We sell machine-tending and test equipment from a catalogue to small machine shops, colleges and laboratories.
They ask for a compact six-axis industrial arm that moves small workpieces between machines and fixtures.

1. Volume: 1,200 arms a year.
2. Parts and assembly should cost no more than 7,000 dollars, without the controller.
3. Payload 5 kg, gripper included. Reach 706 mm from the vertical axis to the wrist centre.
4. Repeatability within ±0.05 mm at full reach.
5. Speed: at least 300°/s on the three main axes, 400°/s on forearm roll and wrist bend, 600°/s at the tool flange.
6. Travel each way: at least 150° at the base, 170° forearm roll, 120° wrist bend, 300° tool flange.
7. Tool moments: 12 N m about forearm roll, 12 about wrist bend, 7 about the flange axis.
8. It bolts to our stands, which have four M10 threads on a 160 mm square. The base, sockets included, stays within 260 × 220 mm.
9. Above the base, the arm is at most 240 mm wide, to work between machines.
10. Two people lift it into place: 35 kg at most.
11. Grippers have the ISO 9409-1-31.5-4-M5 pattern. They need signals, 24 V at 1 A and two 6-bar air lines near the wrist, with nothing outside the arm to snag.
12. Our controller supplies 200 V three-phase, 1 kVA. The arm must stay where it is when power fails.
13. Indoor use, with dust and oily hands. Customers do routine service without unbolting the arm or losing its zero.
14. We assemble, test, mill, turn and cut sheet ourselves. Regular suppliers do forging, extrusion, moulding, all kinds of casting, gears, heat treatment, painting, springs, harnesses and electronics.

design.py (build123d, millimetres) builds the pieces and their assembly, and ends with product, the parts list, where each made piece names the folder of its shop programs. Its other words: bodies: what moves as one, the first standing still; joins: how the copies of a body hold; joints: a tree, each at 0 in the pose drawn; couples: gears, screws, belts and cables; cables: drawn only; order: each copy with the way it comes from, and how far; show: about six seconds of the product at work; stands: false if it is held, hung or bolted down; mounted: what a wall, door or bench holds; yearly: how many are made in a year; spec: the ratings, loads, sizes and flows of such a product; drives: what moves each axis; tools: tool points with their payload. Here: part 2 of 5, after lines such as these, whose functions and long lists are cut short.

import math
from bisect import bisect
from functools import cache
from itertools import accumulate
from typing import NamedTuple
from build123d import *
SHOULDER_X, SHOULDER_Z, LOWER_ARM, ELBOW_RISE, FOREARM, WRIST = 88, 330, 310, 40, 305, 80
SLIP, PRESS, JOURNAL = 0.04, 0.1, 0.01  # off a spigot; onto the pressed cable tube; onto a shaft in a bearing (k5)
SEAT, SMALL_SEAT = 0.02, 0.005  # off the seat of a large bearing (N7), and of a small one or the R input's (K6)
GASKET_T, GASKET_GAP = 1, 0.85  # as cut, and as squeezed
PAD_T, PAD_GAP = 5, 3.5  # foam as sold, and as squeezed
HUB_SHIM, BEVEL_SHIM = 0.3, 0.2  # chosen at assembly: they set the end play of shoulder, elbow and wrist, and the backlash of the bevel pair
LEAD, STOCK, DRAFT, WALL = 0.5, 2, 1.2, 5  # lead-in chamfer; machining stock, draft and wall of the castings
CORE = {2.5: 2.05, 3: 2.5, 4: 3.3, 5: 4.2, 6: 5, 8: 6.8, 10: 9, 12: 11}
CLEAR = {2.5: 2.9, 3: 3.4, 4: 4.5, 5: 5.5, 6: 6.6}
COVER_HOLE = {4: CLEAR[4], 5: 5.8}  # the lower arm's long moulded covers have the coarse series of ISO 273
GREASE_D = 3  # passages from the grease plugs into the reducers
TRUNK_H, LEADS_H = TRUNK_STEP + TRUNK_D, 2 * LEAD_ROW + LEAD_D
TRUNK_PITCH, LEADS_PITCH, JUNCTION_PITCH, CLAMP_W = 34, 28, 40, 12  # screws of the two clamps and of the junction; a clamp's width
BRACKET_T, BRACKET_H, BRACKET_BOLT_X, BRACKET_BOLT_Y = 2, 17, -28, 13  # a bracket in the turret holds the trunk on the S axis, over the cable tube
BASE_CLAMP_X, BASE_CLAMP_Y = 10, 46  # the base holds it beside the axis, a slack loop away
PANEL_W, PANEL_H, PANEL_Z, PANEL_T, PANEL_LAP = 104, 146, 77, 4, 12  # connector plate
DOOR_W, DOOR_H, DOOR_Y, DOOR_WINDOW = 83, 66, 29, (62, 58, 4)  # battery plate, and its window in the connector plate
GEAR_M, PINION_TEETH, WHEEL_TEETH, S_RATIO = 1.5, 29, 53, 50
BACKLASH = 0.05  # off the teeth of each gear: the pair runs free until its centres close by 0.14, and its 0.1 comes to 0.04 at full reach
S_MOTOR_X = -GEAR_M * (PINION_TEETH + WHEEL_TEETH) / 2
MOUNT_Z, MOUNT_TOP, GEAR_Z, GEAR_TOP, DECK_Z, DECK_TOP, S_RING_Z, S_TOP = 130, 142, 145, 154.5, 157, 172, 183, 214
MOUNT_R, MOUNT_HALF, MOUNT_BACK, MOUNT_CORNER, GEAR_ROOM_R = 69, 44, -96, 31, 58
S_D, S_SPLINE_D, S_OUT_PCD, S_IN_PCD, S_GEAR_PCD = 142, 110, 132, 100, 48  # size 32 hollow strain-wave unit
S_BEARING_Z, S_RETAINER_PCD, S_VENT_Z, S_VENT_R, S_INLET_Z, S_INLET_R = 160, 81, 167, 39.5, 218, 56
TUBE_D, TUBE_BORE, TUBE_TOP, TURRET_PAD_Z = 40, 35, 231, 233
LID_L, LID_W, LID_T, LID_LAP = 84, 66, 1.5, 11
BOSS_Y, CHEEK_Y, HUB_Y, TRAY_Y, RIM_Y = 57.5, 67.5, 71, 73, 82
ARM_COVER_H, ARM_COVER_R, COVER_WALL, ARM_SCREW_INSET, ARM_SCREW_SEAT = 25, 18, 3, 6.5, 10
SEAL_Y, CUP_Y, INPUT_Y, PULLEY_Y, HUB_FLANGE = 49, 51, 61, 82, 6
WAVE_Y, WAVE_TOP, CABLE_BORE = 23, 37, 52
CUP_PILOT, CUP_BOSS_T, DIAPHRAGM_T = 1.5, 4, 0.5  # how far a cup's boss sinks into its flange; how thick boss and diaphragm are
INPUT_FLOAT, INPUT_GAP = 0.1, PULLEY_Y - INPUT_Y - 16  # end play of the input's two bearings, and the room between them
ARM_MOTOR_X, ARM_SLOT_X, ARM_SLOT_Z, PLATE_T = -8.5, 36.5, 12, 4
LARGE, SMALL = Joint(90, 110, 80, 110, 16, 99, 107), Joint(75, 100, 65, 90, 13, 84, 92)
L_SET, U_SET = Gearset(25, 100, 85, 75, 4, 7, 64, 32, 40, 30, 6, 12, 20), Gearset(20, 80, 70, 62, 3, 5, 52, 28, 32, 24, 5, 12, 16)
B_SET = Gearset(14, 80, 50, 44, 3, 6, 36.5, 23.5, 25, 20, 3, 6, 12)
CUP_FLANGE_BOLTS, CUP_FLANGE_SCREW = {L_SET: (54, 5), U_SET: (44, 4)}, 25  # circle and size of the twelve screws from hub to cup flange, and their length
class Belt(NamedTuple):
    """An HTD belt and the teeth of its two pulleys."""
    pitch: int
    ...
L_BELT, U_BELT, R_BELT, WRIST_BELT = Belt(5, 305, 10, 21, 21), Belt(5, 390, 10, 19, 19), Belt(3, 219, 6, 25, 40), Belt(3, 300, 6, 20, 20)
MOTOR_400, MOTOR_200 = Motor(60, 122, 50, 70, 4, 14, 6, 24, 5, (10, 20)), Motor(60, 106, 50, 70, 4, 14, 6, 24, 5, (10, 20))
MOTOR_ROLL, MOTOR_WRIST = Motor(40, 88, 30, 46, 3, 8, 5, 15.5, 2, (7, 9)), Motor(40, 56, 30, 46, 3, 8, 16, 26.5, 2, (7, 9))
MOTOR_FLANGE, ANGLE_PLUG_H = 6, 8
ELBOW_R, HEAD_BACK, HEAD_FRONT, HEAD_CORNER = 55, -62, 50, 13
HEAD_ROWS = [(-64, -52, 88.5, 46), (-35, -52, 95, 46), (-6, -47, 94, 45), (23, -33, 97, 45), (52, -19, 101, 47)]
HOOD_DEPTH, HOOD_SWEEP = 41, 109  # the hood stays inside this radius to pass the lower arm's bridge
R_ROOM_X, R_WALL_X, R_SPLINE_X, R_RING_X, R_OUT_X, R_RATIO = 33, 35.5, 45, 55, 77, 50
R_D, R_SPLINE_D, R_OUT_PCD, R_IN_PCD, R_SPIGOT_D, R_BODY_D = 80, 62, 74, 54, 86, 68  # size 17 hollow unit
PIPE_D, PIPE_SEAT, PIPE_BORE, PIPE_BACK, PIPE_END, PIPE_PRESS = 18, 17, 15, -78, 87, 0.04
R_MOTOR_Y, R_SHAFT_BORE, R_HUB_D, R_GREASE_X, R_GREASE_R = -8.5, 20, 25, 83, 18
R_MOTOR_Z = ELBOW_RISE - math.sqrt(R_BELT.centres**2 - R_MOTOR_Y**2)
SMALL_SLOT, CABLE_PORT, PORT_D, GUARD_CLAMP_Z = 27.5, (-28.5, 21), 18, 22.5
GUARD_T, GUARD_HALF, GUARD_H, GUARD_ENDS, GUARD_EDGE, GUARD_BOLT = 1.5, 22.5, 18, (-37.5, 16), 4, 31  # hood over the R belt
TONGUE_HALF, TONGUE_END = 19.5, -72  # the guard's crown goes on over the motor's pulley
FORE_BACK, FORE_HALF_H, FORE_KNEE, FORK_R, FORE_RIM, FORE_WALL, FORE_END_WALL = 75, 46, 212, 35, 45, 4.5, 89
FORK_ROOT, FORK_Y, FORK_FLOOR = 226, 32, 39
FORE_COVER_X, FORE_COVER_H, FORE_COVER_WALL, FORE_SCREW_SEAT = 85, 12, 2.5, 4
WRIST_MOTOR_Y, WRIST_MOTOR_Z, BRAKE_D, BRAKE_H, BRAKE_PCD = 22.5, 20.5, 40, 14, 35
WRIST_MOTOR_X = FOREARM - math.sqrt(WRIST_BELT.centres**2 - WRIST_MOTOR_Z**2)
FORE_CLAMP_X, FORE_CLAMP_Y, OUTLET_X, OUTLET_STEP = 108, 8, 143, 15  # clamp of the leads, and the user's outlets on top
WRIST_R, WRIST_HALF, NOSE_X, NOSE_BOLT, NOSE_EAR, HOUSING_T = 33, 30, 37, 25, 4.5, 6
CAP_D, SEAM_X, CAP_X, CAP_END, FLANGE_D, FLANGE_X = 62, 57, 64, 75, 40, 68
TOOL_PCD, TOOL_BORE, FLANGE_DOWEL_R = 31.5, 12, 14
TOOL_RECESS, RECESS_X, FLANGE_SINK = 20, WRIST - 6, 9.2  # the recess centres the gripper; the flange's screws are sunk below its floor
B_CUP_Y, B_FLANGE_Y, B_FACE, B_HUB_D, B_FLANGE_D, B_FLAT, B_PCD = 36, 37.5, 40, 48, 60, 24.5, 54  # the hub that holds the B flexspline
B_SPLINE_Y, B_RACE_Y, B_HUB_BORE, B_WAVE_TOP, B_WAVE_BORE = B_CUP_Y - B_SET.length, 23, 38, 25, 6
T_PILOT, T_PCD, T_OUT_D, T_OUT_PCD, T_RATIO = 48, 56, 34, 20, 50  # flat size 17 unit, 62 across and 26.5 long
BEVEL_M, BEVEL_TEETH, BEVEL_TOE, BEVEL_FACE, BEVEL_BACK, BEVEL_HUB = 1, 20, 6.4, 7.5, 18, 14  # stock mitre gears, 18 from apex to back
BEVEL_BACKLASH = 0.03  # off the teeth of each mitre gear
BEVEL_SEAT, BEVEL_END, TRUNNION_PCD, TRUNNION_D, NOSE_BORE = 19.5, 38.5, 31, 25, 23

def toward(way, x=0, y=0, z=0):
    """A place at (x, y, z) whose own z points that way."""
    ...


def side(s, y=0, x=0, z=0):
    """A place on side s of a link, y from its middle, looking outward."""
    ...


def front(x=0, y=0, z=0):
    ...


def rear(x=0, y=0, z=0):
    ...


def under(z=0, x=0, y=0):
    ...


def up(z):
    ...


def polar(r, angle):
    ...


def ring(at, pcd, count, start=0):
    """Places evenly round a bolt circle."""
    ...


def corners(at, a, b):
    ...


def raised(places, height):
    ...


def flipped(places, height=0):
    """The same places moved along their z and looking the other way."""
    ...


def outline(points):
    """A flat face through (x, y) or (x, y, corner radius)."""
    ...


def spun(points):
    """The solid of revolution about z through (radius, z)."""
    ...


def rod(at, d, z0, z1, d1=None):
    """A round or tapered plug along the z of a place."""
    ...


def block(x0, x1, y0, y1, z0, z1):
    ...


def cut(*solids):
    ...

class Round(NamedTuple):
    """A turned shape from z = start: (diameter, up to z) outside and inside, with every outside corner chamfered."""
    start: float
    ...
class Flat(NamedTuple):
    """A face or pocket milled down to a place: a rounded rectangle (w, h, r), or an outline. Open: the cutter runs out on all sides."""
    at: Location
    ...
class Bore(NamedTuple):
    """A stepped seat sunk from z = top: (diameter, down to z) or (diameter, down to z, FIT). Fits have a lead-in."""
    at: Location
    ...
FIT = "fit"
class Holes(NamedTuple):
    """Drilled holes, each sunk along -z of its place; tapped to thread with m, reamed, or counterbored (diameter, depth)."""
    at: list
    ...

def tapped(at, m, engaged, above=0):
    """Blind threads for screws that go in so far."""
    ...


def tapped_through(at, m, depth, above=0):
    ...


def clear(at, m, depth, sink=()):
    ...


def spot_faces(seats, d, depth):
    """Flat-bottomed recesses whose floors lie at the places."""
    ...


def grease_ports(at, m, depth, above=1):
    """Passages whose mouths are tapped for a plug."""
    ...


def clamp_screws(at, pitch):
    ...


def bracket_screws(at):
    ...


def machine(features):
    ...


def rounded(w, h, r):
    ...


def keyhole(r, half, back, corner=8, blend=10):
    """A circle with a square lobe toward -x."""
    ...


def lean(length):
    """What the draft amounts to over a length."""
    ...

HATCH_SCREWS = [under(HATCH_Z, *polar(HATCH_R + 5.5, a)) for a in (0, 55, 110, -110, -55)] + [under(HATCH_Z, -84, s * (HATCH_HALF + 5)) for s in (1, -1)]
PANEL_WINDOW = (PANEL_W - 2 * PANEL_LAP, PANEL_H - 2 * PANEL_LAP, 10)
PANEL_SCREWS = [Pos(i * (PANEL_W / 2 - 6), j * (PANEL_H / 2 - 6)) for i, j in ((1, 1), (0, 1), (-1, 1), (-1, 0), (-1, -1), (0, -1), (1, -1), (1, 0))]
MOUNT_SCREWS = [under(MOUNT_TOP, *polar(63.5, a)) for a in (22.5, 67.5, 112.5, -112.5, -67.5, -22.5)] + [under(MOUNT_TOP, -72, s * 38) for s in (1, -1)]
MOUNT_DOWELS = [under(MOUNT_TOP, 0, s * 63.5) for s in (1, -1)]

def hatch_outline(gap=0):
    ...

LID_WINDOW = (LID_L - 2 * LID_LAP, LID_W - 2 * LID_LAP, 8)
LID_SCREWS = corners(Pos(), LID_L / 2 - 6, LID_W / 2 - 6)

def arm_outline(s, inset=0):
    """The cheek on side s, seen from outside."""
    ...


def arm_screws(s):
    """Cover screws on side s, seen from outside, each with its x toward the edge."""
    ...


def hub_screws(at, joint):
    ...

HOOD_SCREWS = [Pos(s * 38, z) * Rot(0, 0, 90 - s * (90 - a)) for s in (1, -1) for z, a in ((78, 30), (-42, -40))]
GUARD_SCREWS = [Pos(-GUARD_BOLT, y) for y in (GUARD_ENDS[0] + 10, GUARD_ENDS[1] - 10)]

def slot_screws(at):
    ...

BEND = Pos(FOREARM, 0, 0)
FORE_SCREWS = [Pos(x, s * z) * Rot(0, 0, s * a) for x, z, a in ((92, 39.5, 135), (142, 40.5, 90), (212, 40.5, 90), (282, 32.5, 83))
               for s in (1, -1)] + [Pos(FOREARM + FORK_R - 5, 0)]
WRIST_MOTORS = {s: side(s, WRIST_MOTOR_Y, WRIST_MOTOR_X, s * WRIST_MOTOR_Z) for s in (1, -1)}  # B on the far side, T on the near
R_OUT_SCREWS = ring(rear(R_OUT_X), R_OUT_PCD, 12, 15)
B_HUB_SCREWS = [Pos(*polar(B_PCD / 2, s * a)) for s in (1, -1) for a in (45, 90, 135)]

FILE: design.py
T_RETAINERS = ring(BEND * side(-1, BEVEL_END), 57, 3, 30)
FORE_CLAMP = side(-1, -FORE_CLAMP_Y, FORE_CLAMP_X) * Rot(0, 0, 90)
USER_OUTLET, *AIR_OUTLETS = (Pos(OUTLET_X + k * OUTLET_STEP, 0, FORE_HALF_H) for k in (0, -1, 1))
R_PLUGS = [toward((0, 0, s), R_GREASE_X, s * R_GREASE_R, s * FORE_HALF_H) for s in (-1, 1)]  # grease enters from below and leaves on top


def b_flange_outline(gap=0):
    """The B hub's flange: round, with a flat that clears the boss of the cover's last screw."""
    with BuildSketch() as s:
        Circle(B_FLANGE_D / 2 + gap)
        with Locations((B_FLAT + gap, 0)):
            Rectangle(B_FLANGE_D, B_FLANGE_D, align=(Align.MIN, Align.CENTER), mode=Mode.SUBTRACT)
        fillet(s.vertices().filter_by(lambda v: abs(v.X - B_FLAT - gap) < 1e-3), 10 + gap)
    return s.sketch


def fore_outline(back, inset=0, corner=3):
    """The forearm from the side: a box that tapers to the round end of the fork."""
    reach, high, r = FOREARM - FORE_KNEE, FORE_HALF_H, FORK_R - inset
    angle = math.degrees(math.atan2(high, -reach) - math.acos(FORK_R / math.hypot(reach, high)))
    x, z = polar(r, angle)
    knee = FORE_KNEE - inset * math.tan(math.radians(90 - angle) / 2)
    with BuildSketch() as s:
        with BuildLine():
            Polyline((FOREARM + x, z), (knee, high - inset), (back, high - inset), (back, inset - high), (knee, inset - high), (FOREARM + x, -z))
            ThreePointArc((FOREARM + x, -z), (FOREARM + r, 0), (FOREARM + x, z))
        make_face()
        fillet([v for v in s.vertices() if abs(v.X - knee) < 1e-3], 120 - inset)
        fillet([v for v in s.vertices() if abs(v.X - back) < 1e-3], corner)
    return s.sketch if s.face().normal_at().Z > 0 else Sketch([-s.face()])


def fork_gap(inset=0):
    """The room for the wrist between the cheeks: drafted, with a sloping root."""
    levels = ((-50, 16), (-31, 1), (0, 0), (31, 1), (50, 16))
    wires = [(Pos(FORK_ROOT - inset - back + 80, 0, z) * rounded(160, 2 * (FORK_Y + inset + lean(abs(z))), 8 + inset)).wire() for z, back in levels]
    return Solid.make_loft(wires, ruled=True)


@cache
def forearm_skin():
    with BuildPart() as p:
        extrude(side(-1) * fore_outline(FORE_BACK - STOCK, corner=5), FORE_RIM + STOCK, both=True)
        cut(fork_gap())
    return p.part


@cache
def forearm_room():
    with BuildPart() as p:
        extrude(side(-1) * fore_outline(FORE_END_WALL, FORE_WALL, 6), FORE_RIM + 2 * STOCK, both=True)
        cut(fork_gap(FORE_WALL), block(FORK_ROOT + 6, FOREARM + 50, -FORK_FLOOR, FORK_FLOOR, -50, 50))
        for s in (1, -1):
            cut(*[rod(side(s) * at, 11.5, FORE_RIM - 14, FORE_RIM + 2 * STOCK) for at in FORE_SCREWS])
            # blocks that carry the motor plates
            cut(*[block(WRIST_MOTOR_X + e * 22, WRIST_MOTOR_X + e * 36, s * 11, s * (WRIST_MOTOR_Y + STOCK), s * 13, s * FORE_HALF_H) for e in (1, -1)])
        # web for the clamp of the leads, hollowed for the bush in the pipe's mouth
        cut(block(FORE_END_WALL - 1, FORE_CLAMP_X + CLAMP_W / 2 + 1, FORE_CLAMP_Y, FORE_CLAMP_Y + 8, -LEADS_PITCH / 2 - 5, LEADS_PITCH / 2 + 5))
        add(rod(front(), PIPE_BORE + 6, FORE_END_WALL, FORE_CLAMP_X - CLAMP_W / 2 - 1))
    return p.part


FOREARM_CUTS = [
    *[Flat(side(s, FORE_RIM, 207), (280, 100, 5), 6, True) for s in (1, -1)],
    *[tapped([side(s, FORE_RIM) * at for at in FORE_SCREWS], 4, 6) for s in (1, -1)],
    *[Flat(at, (68, 19, 4), FORE_RIM - WRIST_MOTOR_Y) for at in WRIST_MOTORS.values()],
    *[Flat(at * up(-32), (44, 43, 6.5), FORE_RIM - WRIST_MOTOR_Y + 32) for at in WRIST_MOTORS.values()],  # room for the motors, wherever the core has lain
    *[tapped_through(slot_screws(at), 4, 12) for at in WRIST_MOTORS.values()],
    Flat(BEND * side(1, B_FLANGE_Y), lambda: b_flange_outline(1), FORE_RIM - B_FLANGE_Y),
    Bore(BEND * side(1), B_FLANGE_Y, [(B_HUB_D, FORK_Y - 1, FIT)]),
    tapped_through([BEND * side(1, B_FLANGE_Y) * p for p in B_HUB_SCREWS], 3, B_FLANGE_Y - FORK_Y),
    Bore(BEND * side(-1), FORE_RIM, [(54, BEVEL_END), (52 - SEAT, FORK_Y - 1, FIT)]),
    spot_faces(T_RETAINERS, 8.5, FORE_RIM - BEVEL_END),
    Flat(rear(FORE_BACK), (100, 100, 5), 6, True),
    Bore(rear(), -FORE_BACK, [(R_D, -R_OUT_X, FIT), (PIPE_SEAT, -PIPE_END, FIT), (PIPE_BORE, -FORE_END_WALL - 1)]),
    tapped(R_OUT_SCREWS, 3, 8),
    Holes([rear(R_OUT_X, s * R_GREASE_R, s * R_GREASE_R) for s in (1, -1)], GREASE_D, R_GREASE_X - R_OUT_X),
]
FOREARM_DRILLED = [
    tapped_through(T_RETAINERS, 2.5, BEVEL_END - FORK_Y),
    tapped_through(clamp_screws(FORE_CLAMP, LEADS_PITCH), 3, 8),
    grease_ports(R_PLUGS, 5, FORE_HALF_H - R_GREASE_R + 1, 0),
    tapped_through([USER_OUTLET], 12, FORE_WALL),
    tapped_through(AIR_OUTLETS, 10, FORE_WALL),
    Holes([under(-FORE_HALF_H, 112, -12)], 3, 2.5),  # mark for the zeroing gauge
]


@cache
def make_forearm():
    with BuildPart() as p:
        add(forearm_skin())
        cut(forearm_room())
        machine(FOREARM_CUTS + FOREARM_DRILLED)
    return p.part


# ================================================================ Wrist body: sand casting, parted at z = 0; the wrist centre is its origin
NOSE_SCREWS = corners(Pos(), NOSE_BOLT, NOSE_BOLT)
B_SPLINE_SCREWS = ring(up(B_SPLINE_Y), B_SET.pcd, 8)[1:]  # the eighth would meet the nose's bore
# Grease enters before the B teeth, passes on to the bevel pair and leaves there
B_INLET, B_VENT = Rot(0, 22.5, 0) * rear(-WRIST_R, 19.5), rear(-WRIST_R, -9)
TRUNNION_SCREWS = ring(Pos(), TRUNNION_PCD, 4, 45)


@cache
def wrist_skin():
    half, high = WRIST_HALF + STOCK, NOSE_BOLT + NOSE_EAR + 0.5
    with BuildPart() as p:
        add(rod(side(1), 2 * WRIST_R, -half, half))
        extrude(front() * rounded(2 * half, 2 * high, NOSE_EAR + 2), NOSE_X + STOCK)
    return p.part


WRIST_CUTS = [
    *[Flat(side(s, WRIST_HALF, 4), (84, 72, 5), 6, True) for s in (1, -1)],
    Bore(side(1), WRIST_HALF, [(58 - SEAT, B_RACE_Y, FIT), (54, B_RACE_Y - 1.5), (B_SET.d, B_SPLINE_Y, FIT), (8 - SMALL_SEAT, B_SPLINE_Y - 3, FIT), (6.5, B_SPLINE_Y - 4)]),
    tapped([side(1) * p for p in B_SPLINE_SCREWS], 3, 6),
    Bore(side(-1), WRIST_HALF, [(TRUNNION_D, 4, FIT)]),
    tapped([side(-1, WRIST_HALF) * p for p in TRUNNION_SCREWS], 3, 7),
    Flat(front(NOSE_X), (70, 70, 5), 6, True),
    Bore(front(), NOSE_X, [(NOSE_BORE, 5.5, FIT), (9, 4)]),
    tapped([front(NOSE_X) * p for p in NOSE_SCREWS], 4, 6),
]
WRIST_DRILLED = [
    grease_ports([B_INLET], 5, WRIST_R - B_SET.d / 2 + 0.5),
    Holes([side(1, B_SPLINE_Y, -9)], GREASE_D, B_SPLINE_Y + 4, True),
    grease_ports([B_VENT], 5, WRIST_R - TRUNNION_D / 2 + 1),
]


@cache
def make_wrist_body():
    with BuildPart() as p:
        add(wrist_skin())
        machine(WRIST_CUTS + WRIST_DRILLED)
    return p.part


# ================================================================ Covers: moulded, pulled along z, the rim on z = 0
class Cover(NamedTuple):
    """A shell with a notch for each screw: its outer and inner body, the screws, their size and the height of their seats."""
    outer: Part
    inner: Part
    screws: list
    m: float
    seat: float
    wall: float

    def notches(self, grow=0):
        with BuildPart() as p:
            with BuildSketch(Plane.XY.offset(self.seat - grow)):
                with Locations((8, 0)):
                    SlotCenterToCenter(16, 2 * (self.m + 0.4 + grow))
            extrude(amount=45, taper=-3)
        return [p.part.moved(at) for at in self.screws]

    def room(self):
        return self.inner.cut(*self.notches(self.wall)).cut(*[rod(at, 2 * self.m + 1.6, -1, self.seat, 2 * self.m + 2.2) for at in self.screws])

    def pins(self):
        return [rod(at, COVER_HOLE[self.m] + 0.3, 0, self.seat, COVER_HOLE[self.m]) for at in self.screws]

    def build(self):
        with BuildPart() as p:
            add(self.outer)
            cut(self.room())
            cut(*self.notches())
            cut(*self.pins())
        return p.part


def dome(sketch, height, radius):
    with BuildPart() as p:
        extrude(sketch, height, taper=2)
        fillet(p.faces().sort_by(Axis.Z)[-1].edges(), radius)
    return p.part


@cache
def arm_cover(s):
    bodies = [dome(arm_outline(s, w), ARM_COVER_H - w, ARM_COVER_R - w) for w in (0, COVER_WALL)]
    return Cover(*bodies, arm_screws(s), 5, ARM_SCREW_SEAT, COVER_WALL)


@cache
def forearm_cover():
    bodies = [dome(fore_outline(FORE_COVER_X + w, w, 7 - w), FORE_COVER_H - w, 4 - w) for w in (0, FORE_COVER_WALL)]
    return Cover(*bodies, FORE_SCREWS, 4, FORE_SCREW_SEAT, FORE_COVER_WALL)


@cache
def elbow_hood():
    _, z0, _, half = HEAD_ROWS[0]
    bodies = []
    for w in (0, COVER_WALL):
        wires = []
        for k in range(9):
            rise, close = math.sin(k * math.pi / 17) / math.sin(8 * math.pi / 17), (k / 8) ** 4
            depth = rise * (HOOD_DEPTH - w)
            top = math.sqrt((HOOD_SWEEP - w) ** 2 - (depth - HEAD_BACK) ** 2) - 10 * close
            bottom, wide = z0 + w + 2 * rise + 20 * close, half - w - 2 * rise - (17 - w) * close
            wires.append((Pos(0, (top + bottom) / 2, depth) * rounded(2 * wide, top - bottom, HEAD_CORNER - w + 4 * rise)).wire())
        bodies.append(Solid.make_loft(wires))
    return Cover(*bodies, HOOD_SCREWS, 4, 4, COVER_WALL)


@cache
def make_belt_cover():
    return arm_cover(1).build()


@cache
def make_harness_cover():
    return arm_cover(-1).build()


@cache
def make_forearm_cover():
    return forearm_cover().build()


@cache
def make_elbow_hood():
    return elbow_hood().build()


# ================================================================ Turned pieces, all inside the covers but the wrist's end
KEYS = {8: (2, 1.2, 8), 10: (3, 1.8, 10), 14: (5, 3, 14), R_HUB_D: (2, 1.2, 8)}  # shaft: width, depth of seat and length of its DIN 6885 key


def key_place(shaft, z):
    """Where the key of a shaft lies: on the floor of its seat, looking outward along x."""
    return front(shaft / 2 - KEYS[shaft][1], 0, z)


def key_seat(shaft, z):
    w, _, length = KEYS[shaft]
    return Flat(key_place(shaft, z), (w, length, w / 2), w)


def keyway_top(shaft):
    w, deep, _ = KEYS[shaft]
    return shaft / 2 - deep + w + 0.2


def keyway(shaft, z0, z1):
    cut(block(0, keyway_top(shaft), -KEYS[shaft][0] / 2, KEYS[shaft][0] / 2, z0, z1))


def turned(shape, features=()):
    with BuildPart() as p:
        shape.revolve()
        machine(features)
    return p.part


def hub_holes(joint):
    """The flange's screw holes, and two threads by which the hub is jacked out."""
    face = up(HUB_Y + HUB_FLANGE)
    return [clear(hub_screws(face, joint), 4, HUB_FLANGE), tapped_through(ring(face, joint.pcd, 2), 4, HUB_FLANGE)]


def cup_screws(gears):
    return ring(under(CUP_Y + CUP_PILOT), gears.boss_pcd, 8)


def cup_flange_screws(gears, y):
    return ring(up(y), CUP_FLANGE_BOLTS[gears][0], 12, 15)


def drive_hub(joint, gears):
    """Trunnion on the belt side: it carries the cup flange and the input shaft's bearings, and slides in by hand, so that the teeth are felt to mesh."""
    shape = Round(SEAL_Y - joint.width, [(joint.bore - SLIP / 2, SEAL_Y), (joint.track - SLIP, HUB_Y), (joint.flange, HUB_Y + HUB_FLANGE), (34, PULLEY_Y + 1.5)],
                  [(gears.cup + 4, CUP_Y), (gears.cup + 2, INPUT_Y), (26 - SMALL_SEAT, PULLEY_Y + INPUT_FLOAT), (22, PULLEY_Y + 1.5)])
    return shape, [*hub_holes(joint), clear(cup_flange_screws(gears, HUB_Y + HUB_FLANGE), CUP_FLANGE_BOLTS[gears][1], HUB_Y + HUB_FLANGE - INPUT_Y)]


def cup_flange(gears):
    """Steel disc in the drive hub: it centres the cup by its boss, takes the boss's screws, stays clear of the diaphragm, and shuts the input's bearings in."""
    shape = Round(CUP_Y, [(gears.cup + 2 - SLIP, INPUT_Y)], [(gears.boss, CUP_Y + CUP_PILOT), (15, INPUT_Y - 0.5), (22, INPUT_Y)])
    return shape, [tapped_through(cup_screws(gears), gears.boss_m, INPUT_Y - CUP_Y - CUP_PILOT),
                   tapped_through(cup_flange_screws(gears, INPUT_Y), CUP_FLANGE_BOLTS[gears][1], INPUT_Y - CUP_Y)]


SHOULDER_HUB, ELBOW_HUB = drive_hub(LARGE, L_SET), drive_hub(SMALL, U_SET)
L_CUP_FLANGE, U_CUP_FLANGE = cup_flange(L_SET), cup_flange(U_SET)
CABLE_HUB = (Round(SEAL_Y - SMALL.width, [(SMALL.bore - SLIP / 2, SEAL_Y + HUB_SHIM), (SMALL.track - SLIP, HUB_Y), (SMALL.flange, HUB_Y + HUB_FLANGE)],
                   [(CABLE_BORE + 6, HUB_Y), (CABLE_BORE, HUB_Y + HUB_FLANGE)], 1),
             hub_holes(SMALL))
INPUT_END, INPUT_KEYS = TRAY_Y + MOTOR_400.end, (30, 89)
INPUT_SHAFT = (Round(WAVE_Y + 0.5, [(10 - SLIP / 2, WAVE_TOP), (14, INPUT_Y), (10 + JOURNAL, PULLEY_Y - 0.5), (10 - SLIP / 2, INPUT_END)]),
               [tapped([up(INPUT_END), under(WAVE_Y + 0.5)], 4, 8.5), *[key_seat(10, z) for z in INPUT_KEYS]])
INPUT_COLLAR, INPUT_SLEEVE = (Round(0, [(14, INPUT_GAP)], [(10.2, INPUT_GAP)], 0.3),), (Round(0, [(25.9, INPUT_GAP)], [(22, INPUT_GAP)], 0.3),)
CABLE_TUBE = (Round(MOUNT_Z + 1, [(TUBE_D, S_TOP + 7), (TUBE_D + 4, S_TOP + 9), (TUBE_D + PRESS, TUBE_TOP)], [(TUBE_BORE, TUBE_TOP)], 0.8),)
# The pipe is pressed to the floor of its seat in the forearm; its tail runs in a bearing inside the roll shaft. No lip rubs on this fast shaft:
# the grease is held back by the narrow gap between pipe and wave generator, and by the bearings' non-contact seals
R_HUB_X, R_KEY_X, R_TAIL_X = 30, 38, PIPE_BACK + 5
ROLL_PIPE = (Round(PIPE_BACK, [(PIPE_SEAT - SLIP / 2, R_TAIL_X + 5), (PIPE_D, R_OUT_X - 1), (PIPE_SEAT + PIPE_PRESS, PIPE_END)], [(PIPE_BORE, PIPE_END)], 0.3),)
ROLL_SHAFT = (Round(PIPE_BACK, [(30 - SLIP / 2, HEAD_BACK - 0.5), (30 + JOURNAL, HEAD_BACK + 7), (34, HEAD_BACK + 10), (R_HUB_D + 2, R_HUB_X - 0.5),
                                (R_HUB_D - SLIP / 2, R_SPLINE_X)], [(26 - SEAT, R_TAIL_X), (23, R_TAIL_X + 1.5), (R_SHAFT_BORE, R_SPLINE_X)]),
              [key_seat(R_HUB_D, R_KEY_X)])
SMALL_END = BEVEL_END + MOTOR_WRIST.end - MOTOR_WRIST.shoulder
B_HUB = (Round(B_RACE_Y, [(45 - SLIP / 2, WRIST_HALF + HUB_SHIM), (B_HUB_D - SLIP, B_FLANGE_Y), (B_FLANGE_D + 1, B_FACE)],
               [(B_HUB_BORE, B_CUP_Y - 1), (B_SET.boss, B_CUP_Y), (15.7, B_CUP_Y + 0.8), (14 - SMALL_SEAT, B_FACE)], 0.3),
         [clear(raised(B_HUB_SCREWS, B_FACE), 3, B_FACE - B_FLANGE_Y), tapped_through(ring(up(B_FACE), B_SET.boss_pcd, 8), 3, B_FACE - B_CUP_Y)])
B_KEY, B_SET_SCREW = SMALL_END - 4.5, front(B_WAVE_BORE / 2 - 0.5, 0, B_WAVE_TOP - 2.7)
B_SHAFT = (Round(B_SPLINE_Y - 3, [(4 - SLIP / 4, B_SPLINE_Y + 0.2), (B_WAVE_BORE - SLIP / 2, B_WAVE_TOP), (9.6, B_CUP_Y), (8 - SLIP / 4, SMALL_END)], edge=0.3),
           [tapped([up(SMALL_END)], 3, 7), key_seat(8, B_KEY), Flat(B_SET_SCREW, (8, 4, 1.6), 1, True)])
BEVEL_KEYS = ((BEVEL_FACE + BEVEL_BACK) / 2, BEVEL_END + 5.5)
BEVEL_SHAFT = (Round(BEVEL_FACE + 0.5, [(8 - SLIP / 2, BEVEL_BACK), (12.6, BEVEL_SEAT - BEVEL_SHIM), (10 + JOURNAL, BEVEL_END - 0.2), (8 - SLIP / 2, SMALL_END)], edge=0.3),
               [tapped([up(SMALL_END), under(BEVEL_FACE + 0.5)], 3, 7), *[key_seat(8, z) for z in BEVEL_KEYS]])
# Each bevel shaft's bearings go in from both ends against a shoulder between them, and the shaft's end screw clamps them, so it is located both ways
BEVEL_SEATS = [(19 - SMALL_SEAT, BEVEL_SEAT + 5), (16.5, BEVEL_END - 5), (19 - SMALL_SEAT, BEVEL_END)]
BEVEL_GAP = BEVEL_END - BEVEL_SEAT - 10
BEVEL_COLLAR = (Round(0, [(12.6, BEVEL_GAP)], [(10.2, BEVEL_GAP)], 0.3),)
TRUNNION = (Round(BEVEL_SEAT, [(TRUNNION_D - SLIP, WRIST_HALF), (44, BEVEL_END - 7), (40 + JOURNAL, BEVEL_END)], BEVEL_SEATS),
            [clear(raised(TRUNNION_SCREWS, BEVEL_END), 3, BEVEL_END - WRIST_HALF, (6, 3.2))])
T_FACE = NOSE_X + HOUSING_T
T_CASE_SCREWS = ring(under(NOSE_X), T_PCD, 8, 22.5)
T_VENT = front(WRIST_HALF, 0, NOSE_X + HOUSING_T / 2)  # the T reducer is greased through the tool flange's bore and vents here
TWIST_HOUSING = (Round(BEVEL_SEAT, [(NOSE_BORE - SLIP, NOSE_X), (82, T_FACE)], [*BEVEL_SEATS[:2], (19 - SMALL_SEAT, T_FACE - 2.5), (T_PILOT, T_FACE)]),
                 [clear(flipped(NOSE_SCREWS, NOSE_X), 4, HOUSING_T), clear(T_CASE_SCREWS, 3, HOUSING_T, (6, 3.2)), Holes([T_VENT], CORE[3], 11, m=3, thread=4.5)])
WRIST_CAP = (Round(CAP_X, [(CAP_D, CAP_END)], [(T_PILOT, FLANGE_X - 1.5), (FLANGE_D + 2, CAP_END - 4), (47, CAP_END)], 0.8),
             [tapped(raised(T_CASE_SCREWS, NOSE_X - CAP_X), 3, 6.2)])
FLANGE_SCREWS, FLANGE_DOWEL = ring(up(WRIST), T_OUT_PCD, 6, 30), Pos(-FLANGE_DOWEL_R, 0, FLANGE_X)

TOOL_FLANGE = (Round(FLANGE_X - 1.5, [(FLANGE_D, WRIST)], [(T_OUT_D, FLANGE_X), (TOOL_BORE, RECESS_X), (TOOL_RECESS, WRIST)]),
               [clear(FLANGE_SCREWS, 3, WRIST - FLANGE_X, (6, FLANGE_SINK)), tapped(ring(up(WRIST), TOOL_PCD, 4, 45), 5, 7),
                Holes([Pos(TOOL_PCD / 2, 0, WRIST)], 5, 7.5, ream=True), Holes([FLANGE_DOWEL * under()], 3.02, 5, ream=True)])


def twist_outline():
    return rounded(2 * WRIST_HALF, 2 * WRIST_HALF, NOSE_EAR + 0.5)


@cache
def make_shoulder_hub():
    return turned(*SHOULDER_HUB)


@cache
def make_elbow_hub():
    return turned(*ELBOW_HUB)


@cache
def make_l_cup_flange():
    return turned(*L_CUP_FLANGE)


@cache
def make_u_cup_flange():
    return turned(*U_CUP_FLANGE)


@cache
def make_cable_hub():
    return turned(*CABLE_HUB)


@cache
def make_input_shaft():
    return turned(*INPUT_SHAFT)


@cache
def make_input_collar():
    return turned(*INPUT_COLLAR)


@cache
def make_input_sleeve():
    return turned(*INPUT_SLEEVE)


@cache
def make_cable_tube():
    return turned(*CABLE_TUBE)


@cache
def make_roll_pipe():
    return turned(*ROLL_PIPE)


@cache
def make_roll_shaft():
    return turned(*ROLL_SHAFT)


@cache
def make_bevel_collar():
    return turned(*BEVEL_COLLAR)


@cache
def make_bevel_shaft():
    return turned(*BEVEL_SHAFT)


@cache
def make_b_shaft():
    return turned(*B_SHAFT)


@cache
def make_b_hub():
    with BuildPart() as p:
        B_HUB[0].revolve()
        extrude(b_flange_outline(), B_FACE, mode=Mode.INTERSECT)
        machine(B_HUB[1])
    return p.part


@cache
def make_trunnion():
    return turned(*TRUNNION)


@cache
def make_twist_housing():
    with BuildPart() as p:
        TWIST_HOUSING[0].revolve()
        extrude(twist_outline(), T_FACE, mode=Mode.INTERSECT)
        machine(TWIST_HOUSING[1])
    return p.part


@cache
def make_wrist_cap():
    return turned(*WRIST_CAP)


@cache
def make_tool_flange():
    return turned(*TOOL_FLANGE)


# ================================================================ Gears
S_WHEEL_SCREWS = ring(under(GEAR_Z + 3), S_GEAR_PCD, 6)
S_WHEEL = (Round(GEAR_Z, [(GEAR_M * (WHEEL_TEETH + 2), GEAR_TOP), (60, S_BEARING_Z), (55 + JOURNAL, DECK_TOP)], [(56, GEAR_Z + 3), (TUBE_D + 2, DECK_TOP)]),
           [clear(S_WHEEL_SCREWS, 3, DECK_TOP - GEAR_Z - 3)])
S_PINION = (Round(MOUNT_Z + MOTOR_400.shoulder, [(25, GEAR_Z), (GEAR_M * (PINION_TEETH + 2), GEAR_TOP)], [(MOTOR_400.shaft, GEAR_TOP)]),)


def spur_outline(teeth):
    """Involute teeth of 20 degrees, one of them on +x."""
    pitch = GEAR_M * teeth / 2
    base, root, tip = pitch * math.cos(math.radians(20)), pitch - 1.25 * GEAR_M, pitch + GEAR_M + 0.1
    involute = lambda r: math.tan(a := math.acos(min(base / r, 1))) - a
    half = lambda r: math.degrees((math.pi * GEAR_M / 2 - BACKLASH) / (2 * pitch) + involute(pitch) - involute(r))
    radii = [root + (tip - root) * k / 4 for k in range(5)]
    with BuildSketch() as s:
        with BuildLine():
            for k in range(teeth):
                a, b = 360 * k / teeth, 360 * (k + 1) / teeth
                Spline([polar(r, a - half(r)) for r in radii])
                Line(polar(tip, a - half(tip)), polar(tip, a + half(tip)))
                Spline([polar(r, a + half(r)) for r in radii[::-1]])
                Line(polar(root, a + half(root)), polar(root, b - half(root)))
        make_face()
    return s.sketch


@cache
def make_s_wheel():
    with BuildPart() as p:
        S_WHEEL[0].revolve()
        extrude(spur_outline(WHEEL_TEETH), DECK_TOP + 1, dir=(0, 0, 1), mode=Mode.INTERSECT)
        machine(S_WHEEL[1])
    return p.part


@cache
def make_s_pinion():
    with BuildPart() as p:
        S_PINION[0].revolve()
        extrude(spur_outline(PINION_TEETH), DECK_TOP, dir=(0, 0, 1), mode=Mode.INTERSECT)
        keyway(MOTOR_400.shaft, MOUNT_Z, DECK_Z)
    return p.part


def bevel_profile():
    """(radius, z) of a mitre gear from the cones' apex: the recess in its toe, the blank of its teeth and its hub."""
    pitch, add_on = BEVEL_M * BEVEL_TEETH / 2, BEVEL_M * math.sqrt(0.5)
    r, z = round(pitch + add_on, 1), round(pitch - add_on, 1)
    toe = round(BEVEL_TOE * r / z, 2)
    return [(4, BEVEL_FACE), (toe - BEVEL_FACE + BEVEL_TOE, BEVEL_FACE), (toe, BEVEL_TOE), (r, z), (r, z + 0.3), (BEVEL_HUB / 2, z + 0.3 + r - BEVEL_HUB / 2),
            (BEVEL_HUB / 2, BEVEL_BACK), (4, BEVEL_BACK)]


def bevel_gap(z):
    """One tooth gap of the mitre gear where the plane z cuts it: spherical involute flanks and a round root, on +x."""
    pitch = math.pi / 4
    base = math.asin(math.sin(pitch) * math.cos(math.radians(20)))
    involute = lambda c: math.acos(min(math.cos(c) / math.cos(base), 1)) / math.sin(base) - math.acos(min(math.tan(base) / math.tan(c), 1))
    half = lambda c: math.degrees((math.pi / 2 + BEVEL_BACKLASH / BEVEL_M) / BEVEL_TEETH + involute(c) - involute(pitch))
    flank = [polar(z * math.tan(c), half(c)) for c in (base + math.radians(k * 2.3) for k in range(5))]
    x, y = polar(z * math.tan(math.radians(41)), half(base))
    with BuildLine() as gap:
        Spline(flank[::-1])
        Line(flank[0], (x, y))
        ThreePointArc((x, y), (x - 0.95 * y, 0), (x, -y))
        Line((x, -y), (flank[0][0], -flank[0][1]))
        Spline([(a, -b) for a, b in flank])
        Line((flank[-1][0], -flank[-1][1]), flank[-1])
    return gap.wire().moved(up(z))


@cache
def mitre_gear():
    """Bought as a hardened and lapped pair, with bore and keyway."""
    gap = Solid.make_loft([bevel_gap(BEVEL_TOE - 1), bevel_gap(BEVEL_BACK - 4)], ruled=True)
    with BuildPart() as p:
        revolve(Plane.XZ * outline(bevel_profile()), Axis.Z)
        with PolarLocations(0, BEVEL_TEETH):
            add(gap, mode=Mode.SUBTRACT)
        keyway(8, BEVEL_TOE, BEVEL_BACK)
    return p.part


# ================================================================ Pulleys: a nose, one fixed rim and the teeth; a washer is the other rim
class Pulley(NamedTuple):
    belt: Belt
    teeth: int
    bore: float
    nose: tuple  # diameter, length
    rim: float  # thickness

    @property
    def rim_d(self):
        return round(2 * self.belt.radius(self.teeth) + self.belt.pitch + 0.5)

    @property
    def foot(self):
        return self.nose[1] + self.rim

    @property
    def shape(self):
        top = self.foot + self.belt.width + 1.5
        return Round(0, [self.nose, (self.rim_d, self.foot), (round(2 * self.belt.radius(self.teeth), 2), top)], [(self.bore, top)], 0.3)

    def groove(self):
        """An HTD groove: the radius of its bottom, how far out that is centred, and the radius on the teeth's tips."""
        r, tip = {5: (1.6, 0.45), 3: (0.95, 0.3)}[self.belt.pitch]
        return r, round(math.sqrt((self.belt.radius(self.teeth) + 0.02 - tip) ** 2 - (r + tip) ** 2), 2), tip

    def build(self, features=()):
        r, centre, tip = self.groove()
        with BuildSketch() as groove:
            with Locations((centre, 0)):
                Circle(r)
                Rectangle(3 * tip, 2 * (r + tip), align=(Align.MIN, Align.CENTER))
            with Locations((centre, r + tip), (centre, -r - tip)):
                Circle(tip, mode=Mode.SUBTRACT)
        with BuildPart() as p:
            self.shape.revolve()
            with BuildSketch(Plane.XY.offset(self.foot)):
                with PolarLocations(0, self.teeth):
                    add(groove.sketch)
            extrude(amount=self.belt.width + 2, dir=(0, 0, 1), mode=Mode.SUBTRACT)
            if self.bore in KEYS:
                keyway(self.bore, 0, self.shape.end)
            machine(features)
        return p.part


L_MOTOR_PULLEY, L_PULLEY = Pulley(L_BELT, L_BELT.motor, 14, (22, 5.5), 1.5), Pulley(L_BELT, L_BELT.driven, 10, (15, 2.5), 1.5)
U_MOTOR_PULLEY, U_PULLEY = Pulley(U_BELT, U_BELT.motor, 14, (22, 5.5), 1.5), Pulley(U_BELT, U_BELT.driven, 10, (15, 2.5), 1.5)
R_MOTOR_PULLEY, R_PULLEY = Pulley(R_BELT, R_BELT.motor, 8, (12, 2.5), 1), Pulley(R_BELT, R_BELT.driven, 30, (34, 2.7), 5.8)
WRIST_PULLEY, B_PULLEY = Pulley(WRIST_BELT, WRIST_BELT.motor, 8, (12, 2.5), 1), Pulley(WRIST_BELT, WRIST_BELT.driven, 8, (12, 0.5), 1)
R_SET_SCREWS = [Rot(0, 0, a) * front(R_PULLEY.rim_d / 2, 0, R_PULLEY.nose[1] + R_PULLEY.rim / 2) for a in (0, 90)]
R_PULLEY_CUTS = [tapped_through(R_SET_SCREWS, 3, (R_PULLEY.rim_d - R_PULLEY.bore) / 2 + 0.5)]


@cache
def make_l_motor_pulley():
    return L_MOTOR_PULLEY.build()


@cache
def make_l_pulley():
    return L_PULLEY.build()


@cache
def make_u_motor_pulley():
    return U_MOTOR_PULLEY.build()


@cache
def make_u_pulley():
    return U_PULLEY.build()


@cache
def make_r_motor_pulley():
    return R_MOTOR_PULLEY.build()


@cache
def make_r_pulley():
    return R_PULLEY.build(R_PULLEY_CUTS)


@cache
def make_wrist_pulley():
    return WRIST_PULLEY.build()


@cache
def make_b_pulley():
    return B_PULLEY.build()


# ================================================================ Motor mount of the S axis: it closes the gear room
S_MOTOR = Pos(S_MOTOR_X, 0, MOUNT_Z)
MOUNT_T = MOUNT_TOP - MOUNT_Z
BASE_CLAMP = under(MOUNT_Z, BASE_CLAMP_X, BASE_CLAMP_Y) * Rot(0, 0, -90)


def motor_screws(at, motor):
    return ring(at, motor.pcd, 4, 45)


def mount_outline():
    return keyhole(MOUNT_R, MOUNT_HALF, MOUNT_BACK, MOUNT_CORNER)


MOUNT_CUTS = [
    Bore(under(), -MOUNT_Z, [(52, -MOUNT_Z - 8, FIT), (TUBE_D + 3, -MOUNT_TOP)]),
    Bore(under(0, S_MOTOR_X), -MOUNT_Z, [(MOTOR_400.pilot, -MOUNT_Z - 3.5, FIT), (28, -MOUNT_TOP)]),
    clear(raised(MOUNT_SCREWS, MOUNT_T), 5, MOUNT_T),
    Holes(raised(MOUNT_DOWELS, MOUNT_T), 5.02, MOUNT_T, True, ream=True),
    tapped(motor_screws(S_MOTOR * under(), MOTOR_400), 4, 6),
    tapped(clamp_screws(BASE_CLAMP, TRUNK_PITCH), 3, 5),
    Bore(Pos(S_MOTOR_X, 0), MOUNT_TOP, [(35, MOUNT_TOP - 6, FIT)]),
]


@cache
def make_motor_mount():
    with BuildPart() as p:
        extrude(up(MOUNT_Z) * mount_outline(), MOUNT_T)
        machine(MOUNT_CUTS)
    return p.part


# ================================================================ Sheet pieces
class Plate(NamedTuple):
    """A laser-cut flat, and the holes that are drilled and tapped in it."""
    flat: object
    t: float
    drilled: list = []

    def build(self):
        with BuildPart() as p:
            extrude(self.flat(), self.t)
            machine(self.drilled)
        return p.part


def pierced(shape, *holes):
    """A flat with round holes or slots: (places, width) or (places, width, length, angle)."""
    with BuildSketch() as s:
        add(shape)
        for places, wide, *slot in holes:
            with Locations(*places):
                SlotOverall(slot[0], wide, rotation=slot[1], mode=Mode.SUBTRACT) if slot else Circle(wide / 2, mode=Mode.SUBTRACT)
    return s.sketch


def eared(square, long, wide):
    """A motor plate: its square with an ear at each side."""
    with BuildSketch() as s:
        RectangleRounded(square, square, 3)
        RectangleRounded(long, wide, 4)
        fillet([v for v in s.vertices() if abs(abs(v.X) - square / 2) < 1e-3 and abs(abs(v.Y) - wide / 2) < 1e-3], 2)
    return s.sketch


def motor_plate(motor, long, wide, slots, angle, *more):
    flat = lambda: pierced(eared(motor.square, long, wide), ([Pos()], motor.pilot + 0.3), (slots, CLEAR[4], 7, angle))
    return Plate(flat, PLATE_T, [tapped_through(motor_screws(up(PLATE_T), motor), motor.m, PLATE_T), *more])


def rim_washer(pulley, m):
    return Plate(lambda: pierced(rounded(pulley.rim_d, pulley.rim_d, pulley.rim_d / 2), ([Pos()], CLEAR[m])), pulley.rim)


BRAKE_SCREWS = ring(up(PLATE_T), BRAKE_PCD, 3)
ARM_PLATE = motor_plate(MOTOR_400, 83, 39, corners(Pos(), ARM_SLOT_X, ARM_SLOT_Z), 90)
ROLL_PLATE = motor_plate(MOTOR_ROLL, 66, 16, slot_screws(Pos()), 90)
WRIST_PLATE = motor_plate(MOTOR_WRIST, 66, 16, slot_screws(Pos()), 0, tapped_through(BRAKE_SCREWS, 2.5, PLATE_T))
L_RIM, U_RIM, R_RIM, WRIST_RIM = rim_washer(L_PULLEY, 4), rim_washer(U_PULLEY, 4), rim_washer(R_MOTOR_PULLEY, 3), rim_washer(WRIST_PULLEY, 3)
HATCH = Plate(lambda: pierced(hatch_outline(1), ([Pos(p.position.X, p.position.Y) for p in HATCH_SCREWS], CLEAR[4])), LID_T)
LID = Plate(lambda: pierced(rounded(LID_L, LID_W, 6), (LID_SCREWS, CLEAR[4])), LID_T)


class Gasket(NamedTuple):
    """A rubber frame: its outline and its window, each (w, h, r), and its screws."""
    outside: tuple
    window: tuple
    screws: list

    def build(self):
        with BuildPart() as p:
            extrude(pierced(rounded(*self.outside), (self.screws, CLEAR[4])), GASKET_T)
            extrude(rounded(*self.window), GASKET_T, mode=Mode.SUBTRACT)
        return p.part


LID_GASKET, PANEL_GASKET = Gasket((LID_L, LID_W, 6), LID_WINDOW, LID_SCREWS), Gasket((PANEL_W, PANEL_H, 5), PANEL_WINDOW, PANEL_SCREWS)
SOCKETS = [Pos(s * 22, -40.5) for s in (-1, 1)]  # power, signal
SOCKET_D, SOCKET_FLANGE, SOCKET_SQUARE = 34.9, 39.7, 31.75  # MIL-DTL-26482, shell 22
USER_INLET, *AIR_INLETS = (Pos(k * 33.5, -12.5) for k in (0, -1, 1))
PLATE_EARTH = Pos(-17, -11)
# Battery and board are on a plate of their own, which comes off from outside with four screws and hangs by the back-up lead's service loop
DOOR_SCREWS = corners(Pos(), DOOR_W / 2 - 5.5, DOOR_H / 2 - 9)
DOOR_GASKET = Gasket((DOOR_W, DOOR_H, 5), DOOR_WINDOW, DOOR_SCREWS)
BOARD_L, BOARD_W, BOARD_T, BOARD_GAP, BOARD_Y = 56, 18, 1.6, 6, -18.5
BATTERY_IN, BATTERY_OUT = (14, -4), (14, 4.5)  # sockets on the board
BOARD_SCREWS = clamp_screws(Pos(), BOARD_L - 8)
BATTERY_D, BATTERY_L, BATTERY_X, BATTERY_Y, STRAP_PITCH = 14.5, 50, -3.5, 9.5, 28
STRAP_SCREWS = [Pos(BATTERY_X, BATTERY_Y + s * STRAP_PITCH / 2) for s in (1, -1)]
SOCKET_SCREWS = [p for at in SOCKETS for p in corners(at, SOCKET_SQUARE / 2, SOCKET_SQUARE / 2)]


def panel_flat():
    with BuildSketch() as s:
        add(pierced(rounded(PANEL_W, PANEL_H, 5), (PANEL_SCREWS, CLEAR[4]), (SOCKETS, SOCKET_D + 0.8)))
        with Locations((0, DOOR_Y)):
            RectangleRounded(*DOOR_WINDOW, mode=Mode.SUBTRACT)
    return s.sketch


CONNECTOR_PLATE = Plate(panel_flat, PANEL_T,
                        [tapped_through(raised(SOCKET_SCREWS, PANEL_T), 3, PANEL_T),
                         tapped_through(raised([PLATE_EARTH, *[Pos(0, DOOR_Y) * p for p in DOOR_SCREWS]], PANEL_T), 4, PANEL_T),
                         tapped_through(raised([USER_INLET], PANEL_T), 12, PANEL_T), tapped_through(raised(AIR_INLETS, PANEL_T), 10, PANEL_T)])
BATTERY_PLATE = Plate(lambda: pierced(rounded(DOOR_W, DOOR_H, 5), (DOOR_SCREWS, CLEAR[4])), PANEL_T,
                      [tapped_through(raised(STRAP_SCREWS, PANEL_T), 3, PANEL_T), Holes([Pos(0, BOARD_Y, PANEL_T) * p for p in BOARD_SCREWS], 4.2, PANEL_T, True)])


class Saddle(NamedTuple):
    """A hat-shaped strap of 1 mm steel with bends of R 1: the room under it, the pitch of its screws and its width."""
    span: float
    high: float
    pitch: float
    wide: float = CLAMP_W
    t: float = 1

    def build(self):
        a, h, t, end = self.span / 2, self.high, self.t, self.pitch / 2 + 4
        half = [(a, h, t), (a, 0, 2 * t), (end, 0), (end, t), (a + t, t, t), (a + t, h + t, 2 * t)]
        with BuildPart() as p:
            extrude(Plane.XZ * outline(half + [(-x, *rest) for x, *rest in half[::-1]]), self.wide / 2, both=True)
            machine([clear([Pos(s * self.pitch / 2, 0, t) for s in (1, -1)], 3, t)])
        return p.part


# Each clamp grips its bundle through a foam pad; there is one on each side of S, L, U and R
CABLE_CLAMP, LEAD_CLAMP = Saddle(21.5, TRUNK_H + PAD_GAP, TRUNK_PITCH), Saddle(15.5, LEADS_H + PAD_GAP, LEADS_PITCH)
BATTERY_STRAP = Saddle(BATTERY_D + 0.5, BATTERY_D + PAD_GAP, STRAP_PITCH)
BRACKET_CLAMP, BRACKET_W, BRACKET_TOP, BRACKET_END = front(-TRUNK_H / 2, 0, BRACKET_H), TRUNK_PITCH + 8, BRACKET_H + CLAMP_W / 2 + 1, BRACKET_BOLT_X - 6
BRACKET_CUTS = [tapped_through(clamp_screws(BRACKET_CLAMP, TRUNK_PITCH), 3, BRACKET_T)]
GUARD_CLAMP = front(GUARD_HALF + GUARD_T, GUARD_CLAMP_Z - ELBOW_RISE, GUARD_EDGE + CLAMP_W / 2)
GUARD_END, GUARD_HOLE = -GUARD_BOLT - 6, PIPE_D + 4
GUARD_CUTS = [Holes(clamp_screws(GUARD_CLAMP, LEADS_PITCH), 3, GUARD_T, True)]


@cache
def make_cable_bracket():
    """An angle whose upright carries a cable clamp; the trunk runs along z."""
    x, t = -TRUNK_H / 2, BRACKET_T
    with BuildPart() as p:
        extrude(Plane.XZ * outline([(BRACKET_END, 0), (x, 0, 2 * t), (x, BRACKET_TOP), (x - t, BRACKET_TOP), (x - t, t, t), (BRACKET_END, t)]), BRACKET_W / 2, both=True)
        machine([clear(bracket_screws(up(t)), 4, t), *BRACKET_CUTS])
    return p.part


def guard_tongue():
    """It has a hole for the head of the motor pulley's screw."""
    flat = outline([(-TONGUE_HALF, GUARD_ENDS[0]), (-TONGUE_HALF, TONGUE_END, 8), (TONGUE_HALF, TONGUE_END, 8), (TONGUE_HALF, GUARD_ENDS[0])])
    return pierced(flat, ([Pos(-R_MOTOR_Y, R_MOTOR_Z - ELBOW_RISE)], 10))


@cache
def make_belt_guard():
    """It stands on one foot and keeps the leads' slack loop off the R pulleys and belt; its free wall carries their clamp."""
    a, h, t = GUARD_HALF, GUARD_H, GUARD_T
    wall = [(GUARD_END, 0), (-a, 0, 2 * t), (-a, h, t), (a, h, t), (a, GUARD_EDGE), (a + t, GUARD_EDGE), (a + t, h + t, 2 * t), (-a - t, h + t, 2 * t), (-a - t, t, t),
            (GUARD_END, t)]
    with BuildPart() as p:
        extrude(Plane.XZ.offset(-GUARD_ENDS[0]) * outline(wall), GUARD_ENDS[1] - GUARD_ENDS[0], dir=(0, 1, 0))
        extrude(up(h) * guard_tongue(), t)
        machine([clear(raised(GUARD_SCREWS, t), 4, t), Holes([up(h + t)], GUARD_HOLE, t, True), *GUARD_CUTS])
    return p.part


@cache
def make_arm_motor_plate():
    return ARM_PLATE.build()


@cache
def make_roll_motor_plate():
    return ROLL_PLATE.build()


@cache
def make_wrist_motor_plate():
    return WRIST_PLATE.build()


@cache
def make_l_rim():
    return L_RIM.build()


@cache
def make_u_rim():
    return U_RIM.build()


@cache
def make_r_rim():
    return R_RIM.build()


@cache
def make_wrist_rim():
    return WRIST_RIM.build()


@cache
def make_bottom_plate():
    return HATCH.build()


@cache
def make_turret_lid():
    return LID.build()


@cache
def make_lid_gasket():
    return LID_GASKET.build()


@cache
def make_panel_gasket():
    return PANEL_GASKET.build()


@cache
def make_connector_plate():
    return CONNECTOR_PLATE.build()


@cache
def make_battery_plate():
    return BATTERY_PLATE.build()


@cache
def make_battery_gasket():
    return DOOR_GASKET.build()


@cache
def make_cable_clamp():
    return CABLE_CLAMP.build()


@cache
def make_lead_clamp():
    return LEAD_CLAMP.build()


@cache
def make_battery_strap():
    return BATTERY_STRAP.build()


@cache
def make_battery_board():
    with BuildPart() as p:
        extrude(pierced(rounded(BOARD_L, BOARD_W, 2), (BOARD_SCREWS, 3.2)), BOARD_T)
    return p.part


# ================================================================ Bought pieces
CAP_HEADS = {2.5: (4.5, 2), 3: (5.5, 2.5), 4: (7, 3), 5: (8.5, 4), 6: (10, 5), 8: (13, 6), 10: (16, 8)}  # head, key
BUTTON_HEADS = {3: (5.7, 1.65, 2), 4: (7.6, 2.2, 2.5), 5: (9.5, 2.75, 3)}  # head, its height, key


def socket(key, top, deep):
    with BuildSketch(Plane.XY.offset(top)) as s:
        RegularPolygon(key / 2, 6, major_radius=False)
    extrude(s.sketch, -deep, mode=Mode.SUBTRACT)


@cache
def cap_screw(m, length):
    d, key = CAP_HEADS[m]
    with BuildPart() as p:
        add(spun([(0, -length), (0.38 * m, -length), (m / 2, 0.12 * m - length), (m / 2, 0), (d / 2, 0), (d / 2, 0.9 * m), (0.45 * d, m), (0, m)]))
        socket(key, m, 0.55 * m)
    return p.part


@cache
def button_screw(m, length):
    d, h, key = BUTTON_HEADS[m]
    with BuildPart() as p:
        add(spun([(0, -length), (0.38 * m, -length), (m / 2, 0.12 * m - length), (m / 2, 0), (d / 2, 0), (d / 2, 0.15 * h), (0.45 * d, 0.4 * h), (0.2 * d, h),
                  (0, h)]))
        socket(key, h, 0.6 * h)
    return p.part


@cache
def set_screw(m, length):
    with BuildPart() as p:
        add(spun([(0, -length), (0.38 * m, -length), (m / 2, 0.12 * m - length), (m / 2, 0), (0, 0)]))
        socket(m / 2, 0, 0.39 * length)
    return p.part


@cache
def washer(bore, outside, t):
    return turned(Round(0, [(outside, t)], [(bore, t)], 0))


@cache
def nut(m, flats, high):
    with BuildPart() as p:
        with BuildSketch():
            RegularPolygon(flats / 2, 6, major_radius=False)
            Circle(m / 2, mode=Mode.SUBTRACT)
        extrude(amount=high)
    return p.part


@cache
def cable_bush(hole):
    """Slit along one side, so that it goes round the leads; the slit isn't drawn."""
    return turned(Round(-9, [(hole + 0.3, 0), (hole + 3, 1.5)], [(hole - 2, 1.5)], 0.3))


@cache
def foam_pad(length):
    with BuildPart() as p:
        extrude(rounded(length, 10, 1), PAD_T)
    return p.part


TERMINAL_X, TERMINAL_H = 6.5, 10


@cache
def earth_lug():
    """A ring whose barrel stands up beside the screw's head."""
    with BuildPart() as p:
        extrude(pierced(rounded(8, 8, 4), ([Pos()], 4.3)), 1)
        add(block(3, TERMINAL_X, -1.5, 1.5, 0, 1))
        add(rod(Pos(TERMINAL_X, 0), 3.5, 0, TERMINAL_H))
    return p.part


@cache
def dowel(d, length):
    return turned(Round(0, [(d, length)]))


@cache
def relieved_pin(d, length):
    """Its upper half is a diamond, whose two lands locate along x only."""
    with BuildPart() as p:
        add(dowel(d, length))
        with BuildSketch(Plane.XY.offset(length / 2)):
            Circle(d)
            Polygon((0.8 * d, 0), (0, 0.4 * d), (-0.8 * d, 0), (0, -0.4 * d), align=None, mode=Mode.SUBTRACT)
        extrude(amount=length / 2, mode=Mode.SUBTRACT)
    return p.part


@cache
def snap_ring(bore, outside, t):
    with BuildPart() as p:
        add(washer(bore, outside, t))
        cut(block(-outside, 0, -1.5, 1.5, 0, t))
    return p.part


@cache
def key(shaft):
    w, _, length = KEYS[shaft]
    with BuildPart() as p:
        extrude(rounded(w, length, w / 2), w)
    return p.part


@cache
def bearing_ring(bore, outside, width, inner):
    """The outer ring is drawn with the balls and the seals."""
    split = round(bore + (outside - bore) * (0.32 if bore < 20 else 0.42), 1)
    return turned(Round(0, [(split, width)], [(bore, width)], 0.3) if inner else Round(0, [(outside, width)], [(split, width)], 0.3))


@cache
def flanged_ring():
    """Outer ring of the bearing 8x14x4 with a flange."""
    with BuildPart() as p:
        add(bearing_ring(8, 14, 4, False))
        add(washer(12, 15.6, 0.8))
    return p.part


@cache
def lip_seal(bore, outside, width):
    """Drawn free: the lip is smaller than its track and the rim larger than its seat. Its open side, on z = 0, looks at the grease."""
    return turned(Round(0, [(outside + 0.2, width)], [(outside - 3, 0.3 * width), (bore - 0.6, 0.6 * width), (bore + 1, width)], 0.3))


@cache
def timing_belt(belt):
    """From the driven pulley at the origin to the motor's on +x; its teeth aren't drawn."""
    with BuildPart() as p:
        for back, mode in ((0.3 * belt.pitch, Mode.ADD), (0, Mode.SUBTRACT)):
            a, b = belt.radius(belt.driven) + back, belt.radius(belt.motor) + back
            angle = math.degrees(math.acos((a - b) / belt.centres))
            (ax, ay), (bx, by) = polar(a, angle), polar(b, angle)
            with BuildSketch():
                with BuildLine():
                    ThreePointArc((ax, ay), (-a, 0), (ax, -ay))
                    Line((ax, -ay), (belt.centres + bx, -by))
                    ThreePointArc((belt.centres + bx, -by), (belt.centres + b, 0), (belt.centres + bx, by))
                    Line((belt.centres + bx, by), (ax, ay))
                make_face()
            extrude(amount=belt.width, dir=(0, 0, 1), mode=mode)
    return p.part


def rotor_steps(motor):
    """Tail journal, magnets and front journal of a rotor, as (diameter, up to z)."""
    return [(motor.shaft, -0.55 * motor.length), (motor.square / 2, -12), (motor.shaft + 2, motor.shoulder)]


def motor_socket(motor, k):
    """The middle of a motor's power (k = -1) or encoder (k = 1) socket."""
    return Vector(6 * k, motor.square / 2 - 5, 14 - motor.length)


def angle_plug(motor, k):
    """Where the lead leaves the angled plug on that socket, toward the motor's flange."""
    return motor_socket(motor, k) + Vector(0, 5 + ANGLE_PLUG_H / 2, motor.plug[1] / 2)


@cache
def motor_case(motor):
    """Flange, stator, the housing on its tail with the encoder and, but for the wrist motors, the brake; and two keyed sockets, on the roll motor with their angled plugs."""
    tail, half, (wide, long) = 26 - motor.length, motor.square / 2, motor.plug
    top = half + ANGLE_PLUG_H * (motor is MOTOR_ROLL)
    with BuildPart() as p:
        extrude(rounded(motor.square, motor.square, 4), -MOTOR_FLANGE)
        add(rod(Pos(), motor.pilot, 0, 2.5))
        with BuildSketch(Plane.XY.offset(-MOTOR_FLANGE)):
            Rectangle(motor.square, motor.square)
            with PolarLocations(motor.pcd / 2 + 5, 4, 45):
                SlotCenterToCenter(10, 2 * motor.m + 1.5, mode=Mode.SUBTRACT)
        extrude(amount=tail + MOTOR_FLANGE)
        add(rod(Pos(), motor.square - 14, -motor.length, tail))
        add([block(c.X - wide / 2, c.X + wide / 2, half - 12, top, c.Z - long / 2, c.Z + long / 2) for c in (motor_socket(motor, k) for k in (1, -1))])
        machine([clear(motor_screws(Pos(), motor), motor.m, MOTOR_FLANGE)])
        z0 = 8 - motor.length
        for (d, z1), gap, more in zip(rotor_steps(motor), (0.06, 1, 0.06), (0, 0.1, 0)):
            cut(rod(Pos(), d + gap, z0 - 0.1, z1 + more))
            z0 = z1
    return p.part


BRAKE_SHAFT, BRAKE_KEY = MOTOR_WRIST.shaft + 2, 10.5  # the wrist motors' shafts are made to order, with a second key for the brake


def end_thread(motor):
    return tapped([up(motor.end)], motor.m, 8.5 if motor.m == 4 else 6.5)


@cache
def motor_rotor(motor):
    """Rotor and keyed shaft, tapped at its end."""
    with BuildPart() as p:
        Round(8 - motor.length, [*rotor_steps(motor), (motor.shaft - SLIP / 2, motor.end)], edge=0.3).revolve()
        add(key(motor.shaft).moved(key_place(motor.shaft, (motor.shoulder + motor.end) / 2)))
        if motor is MOTOR_WRIST:
            add(key(BRAKE_SHAFT).moved(key_place(BRAKE_SHAFT, BRAKE_KEY)))
        machine([end_thread(motor)])
    return p.part
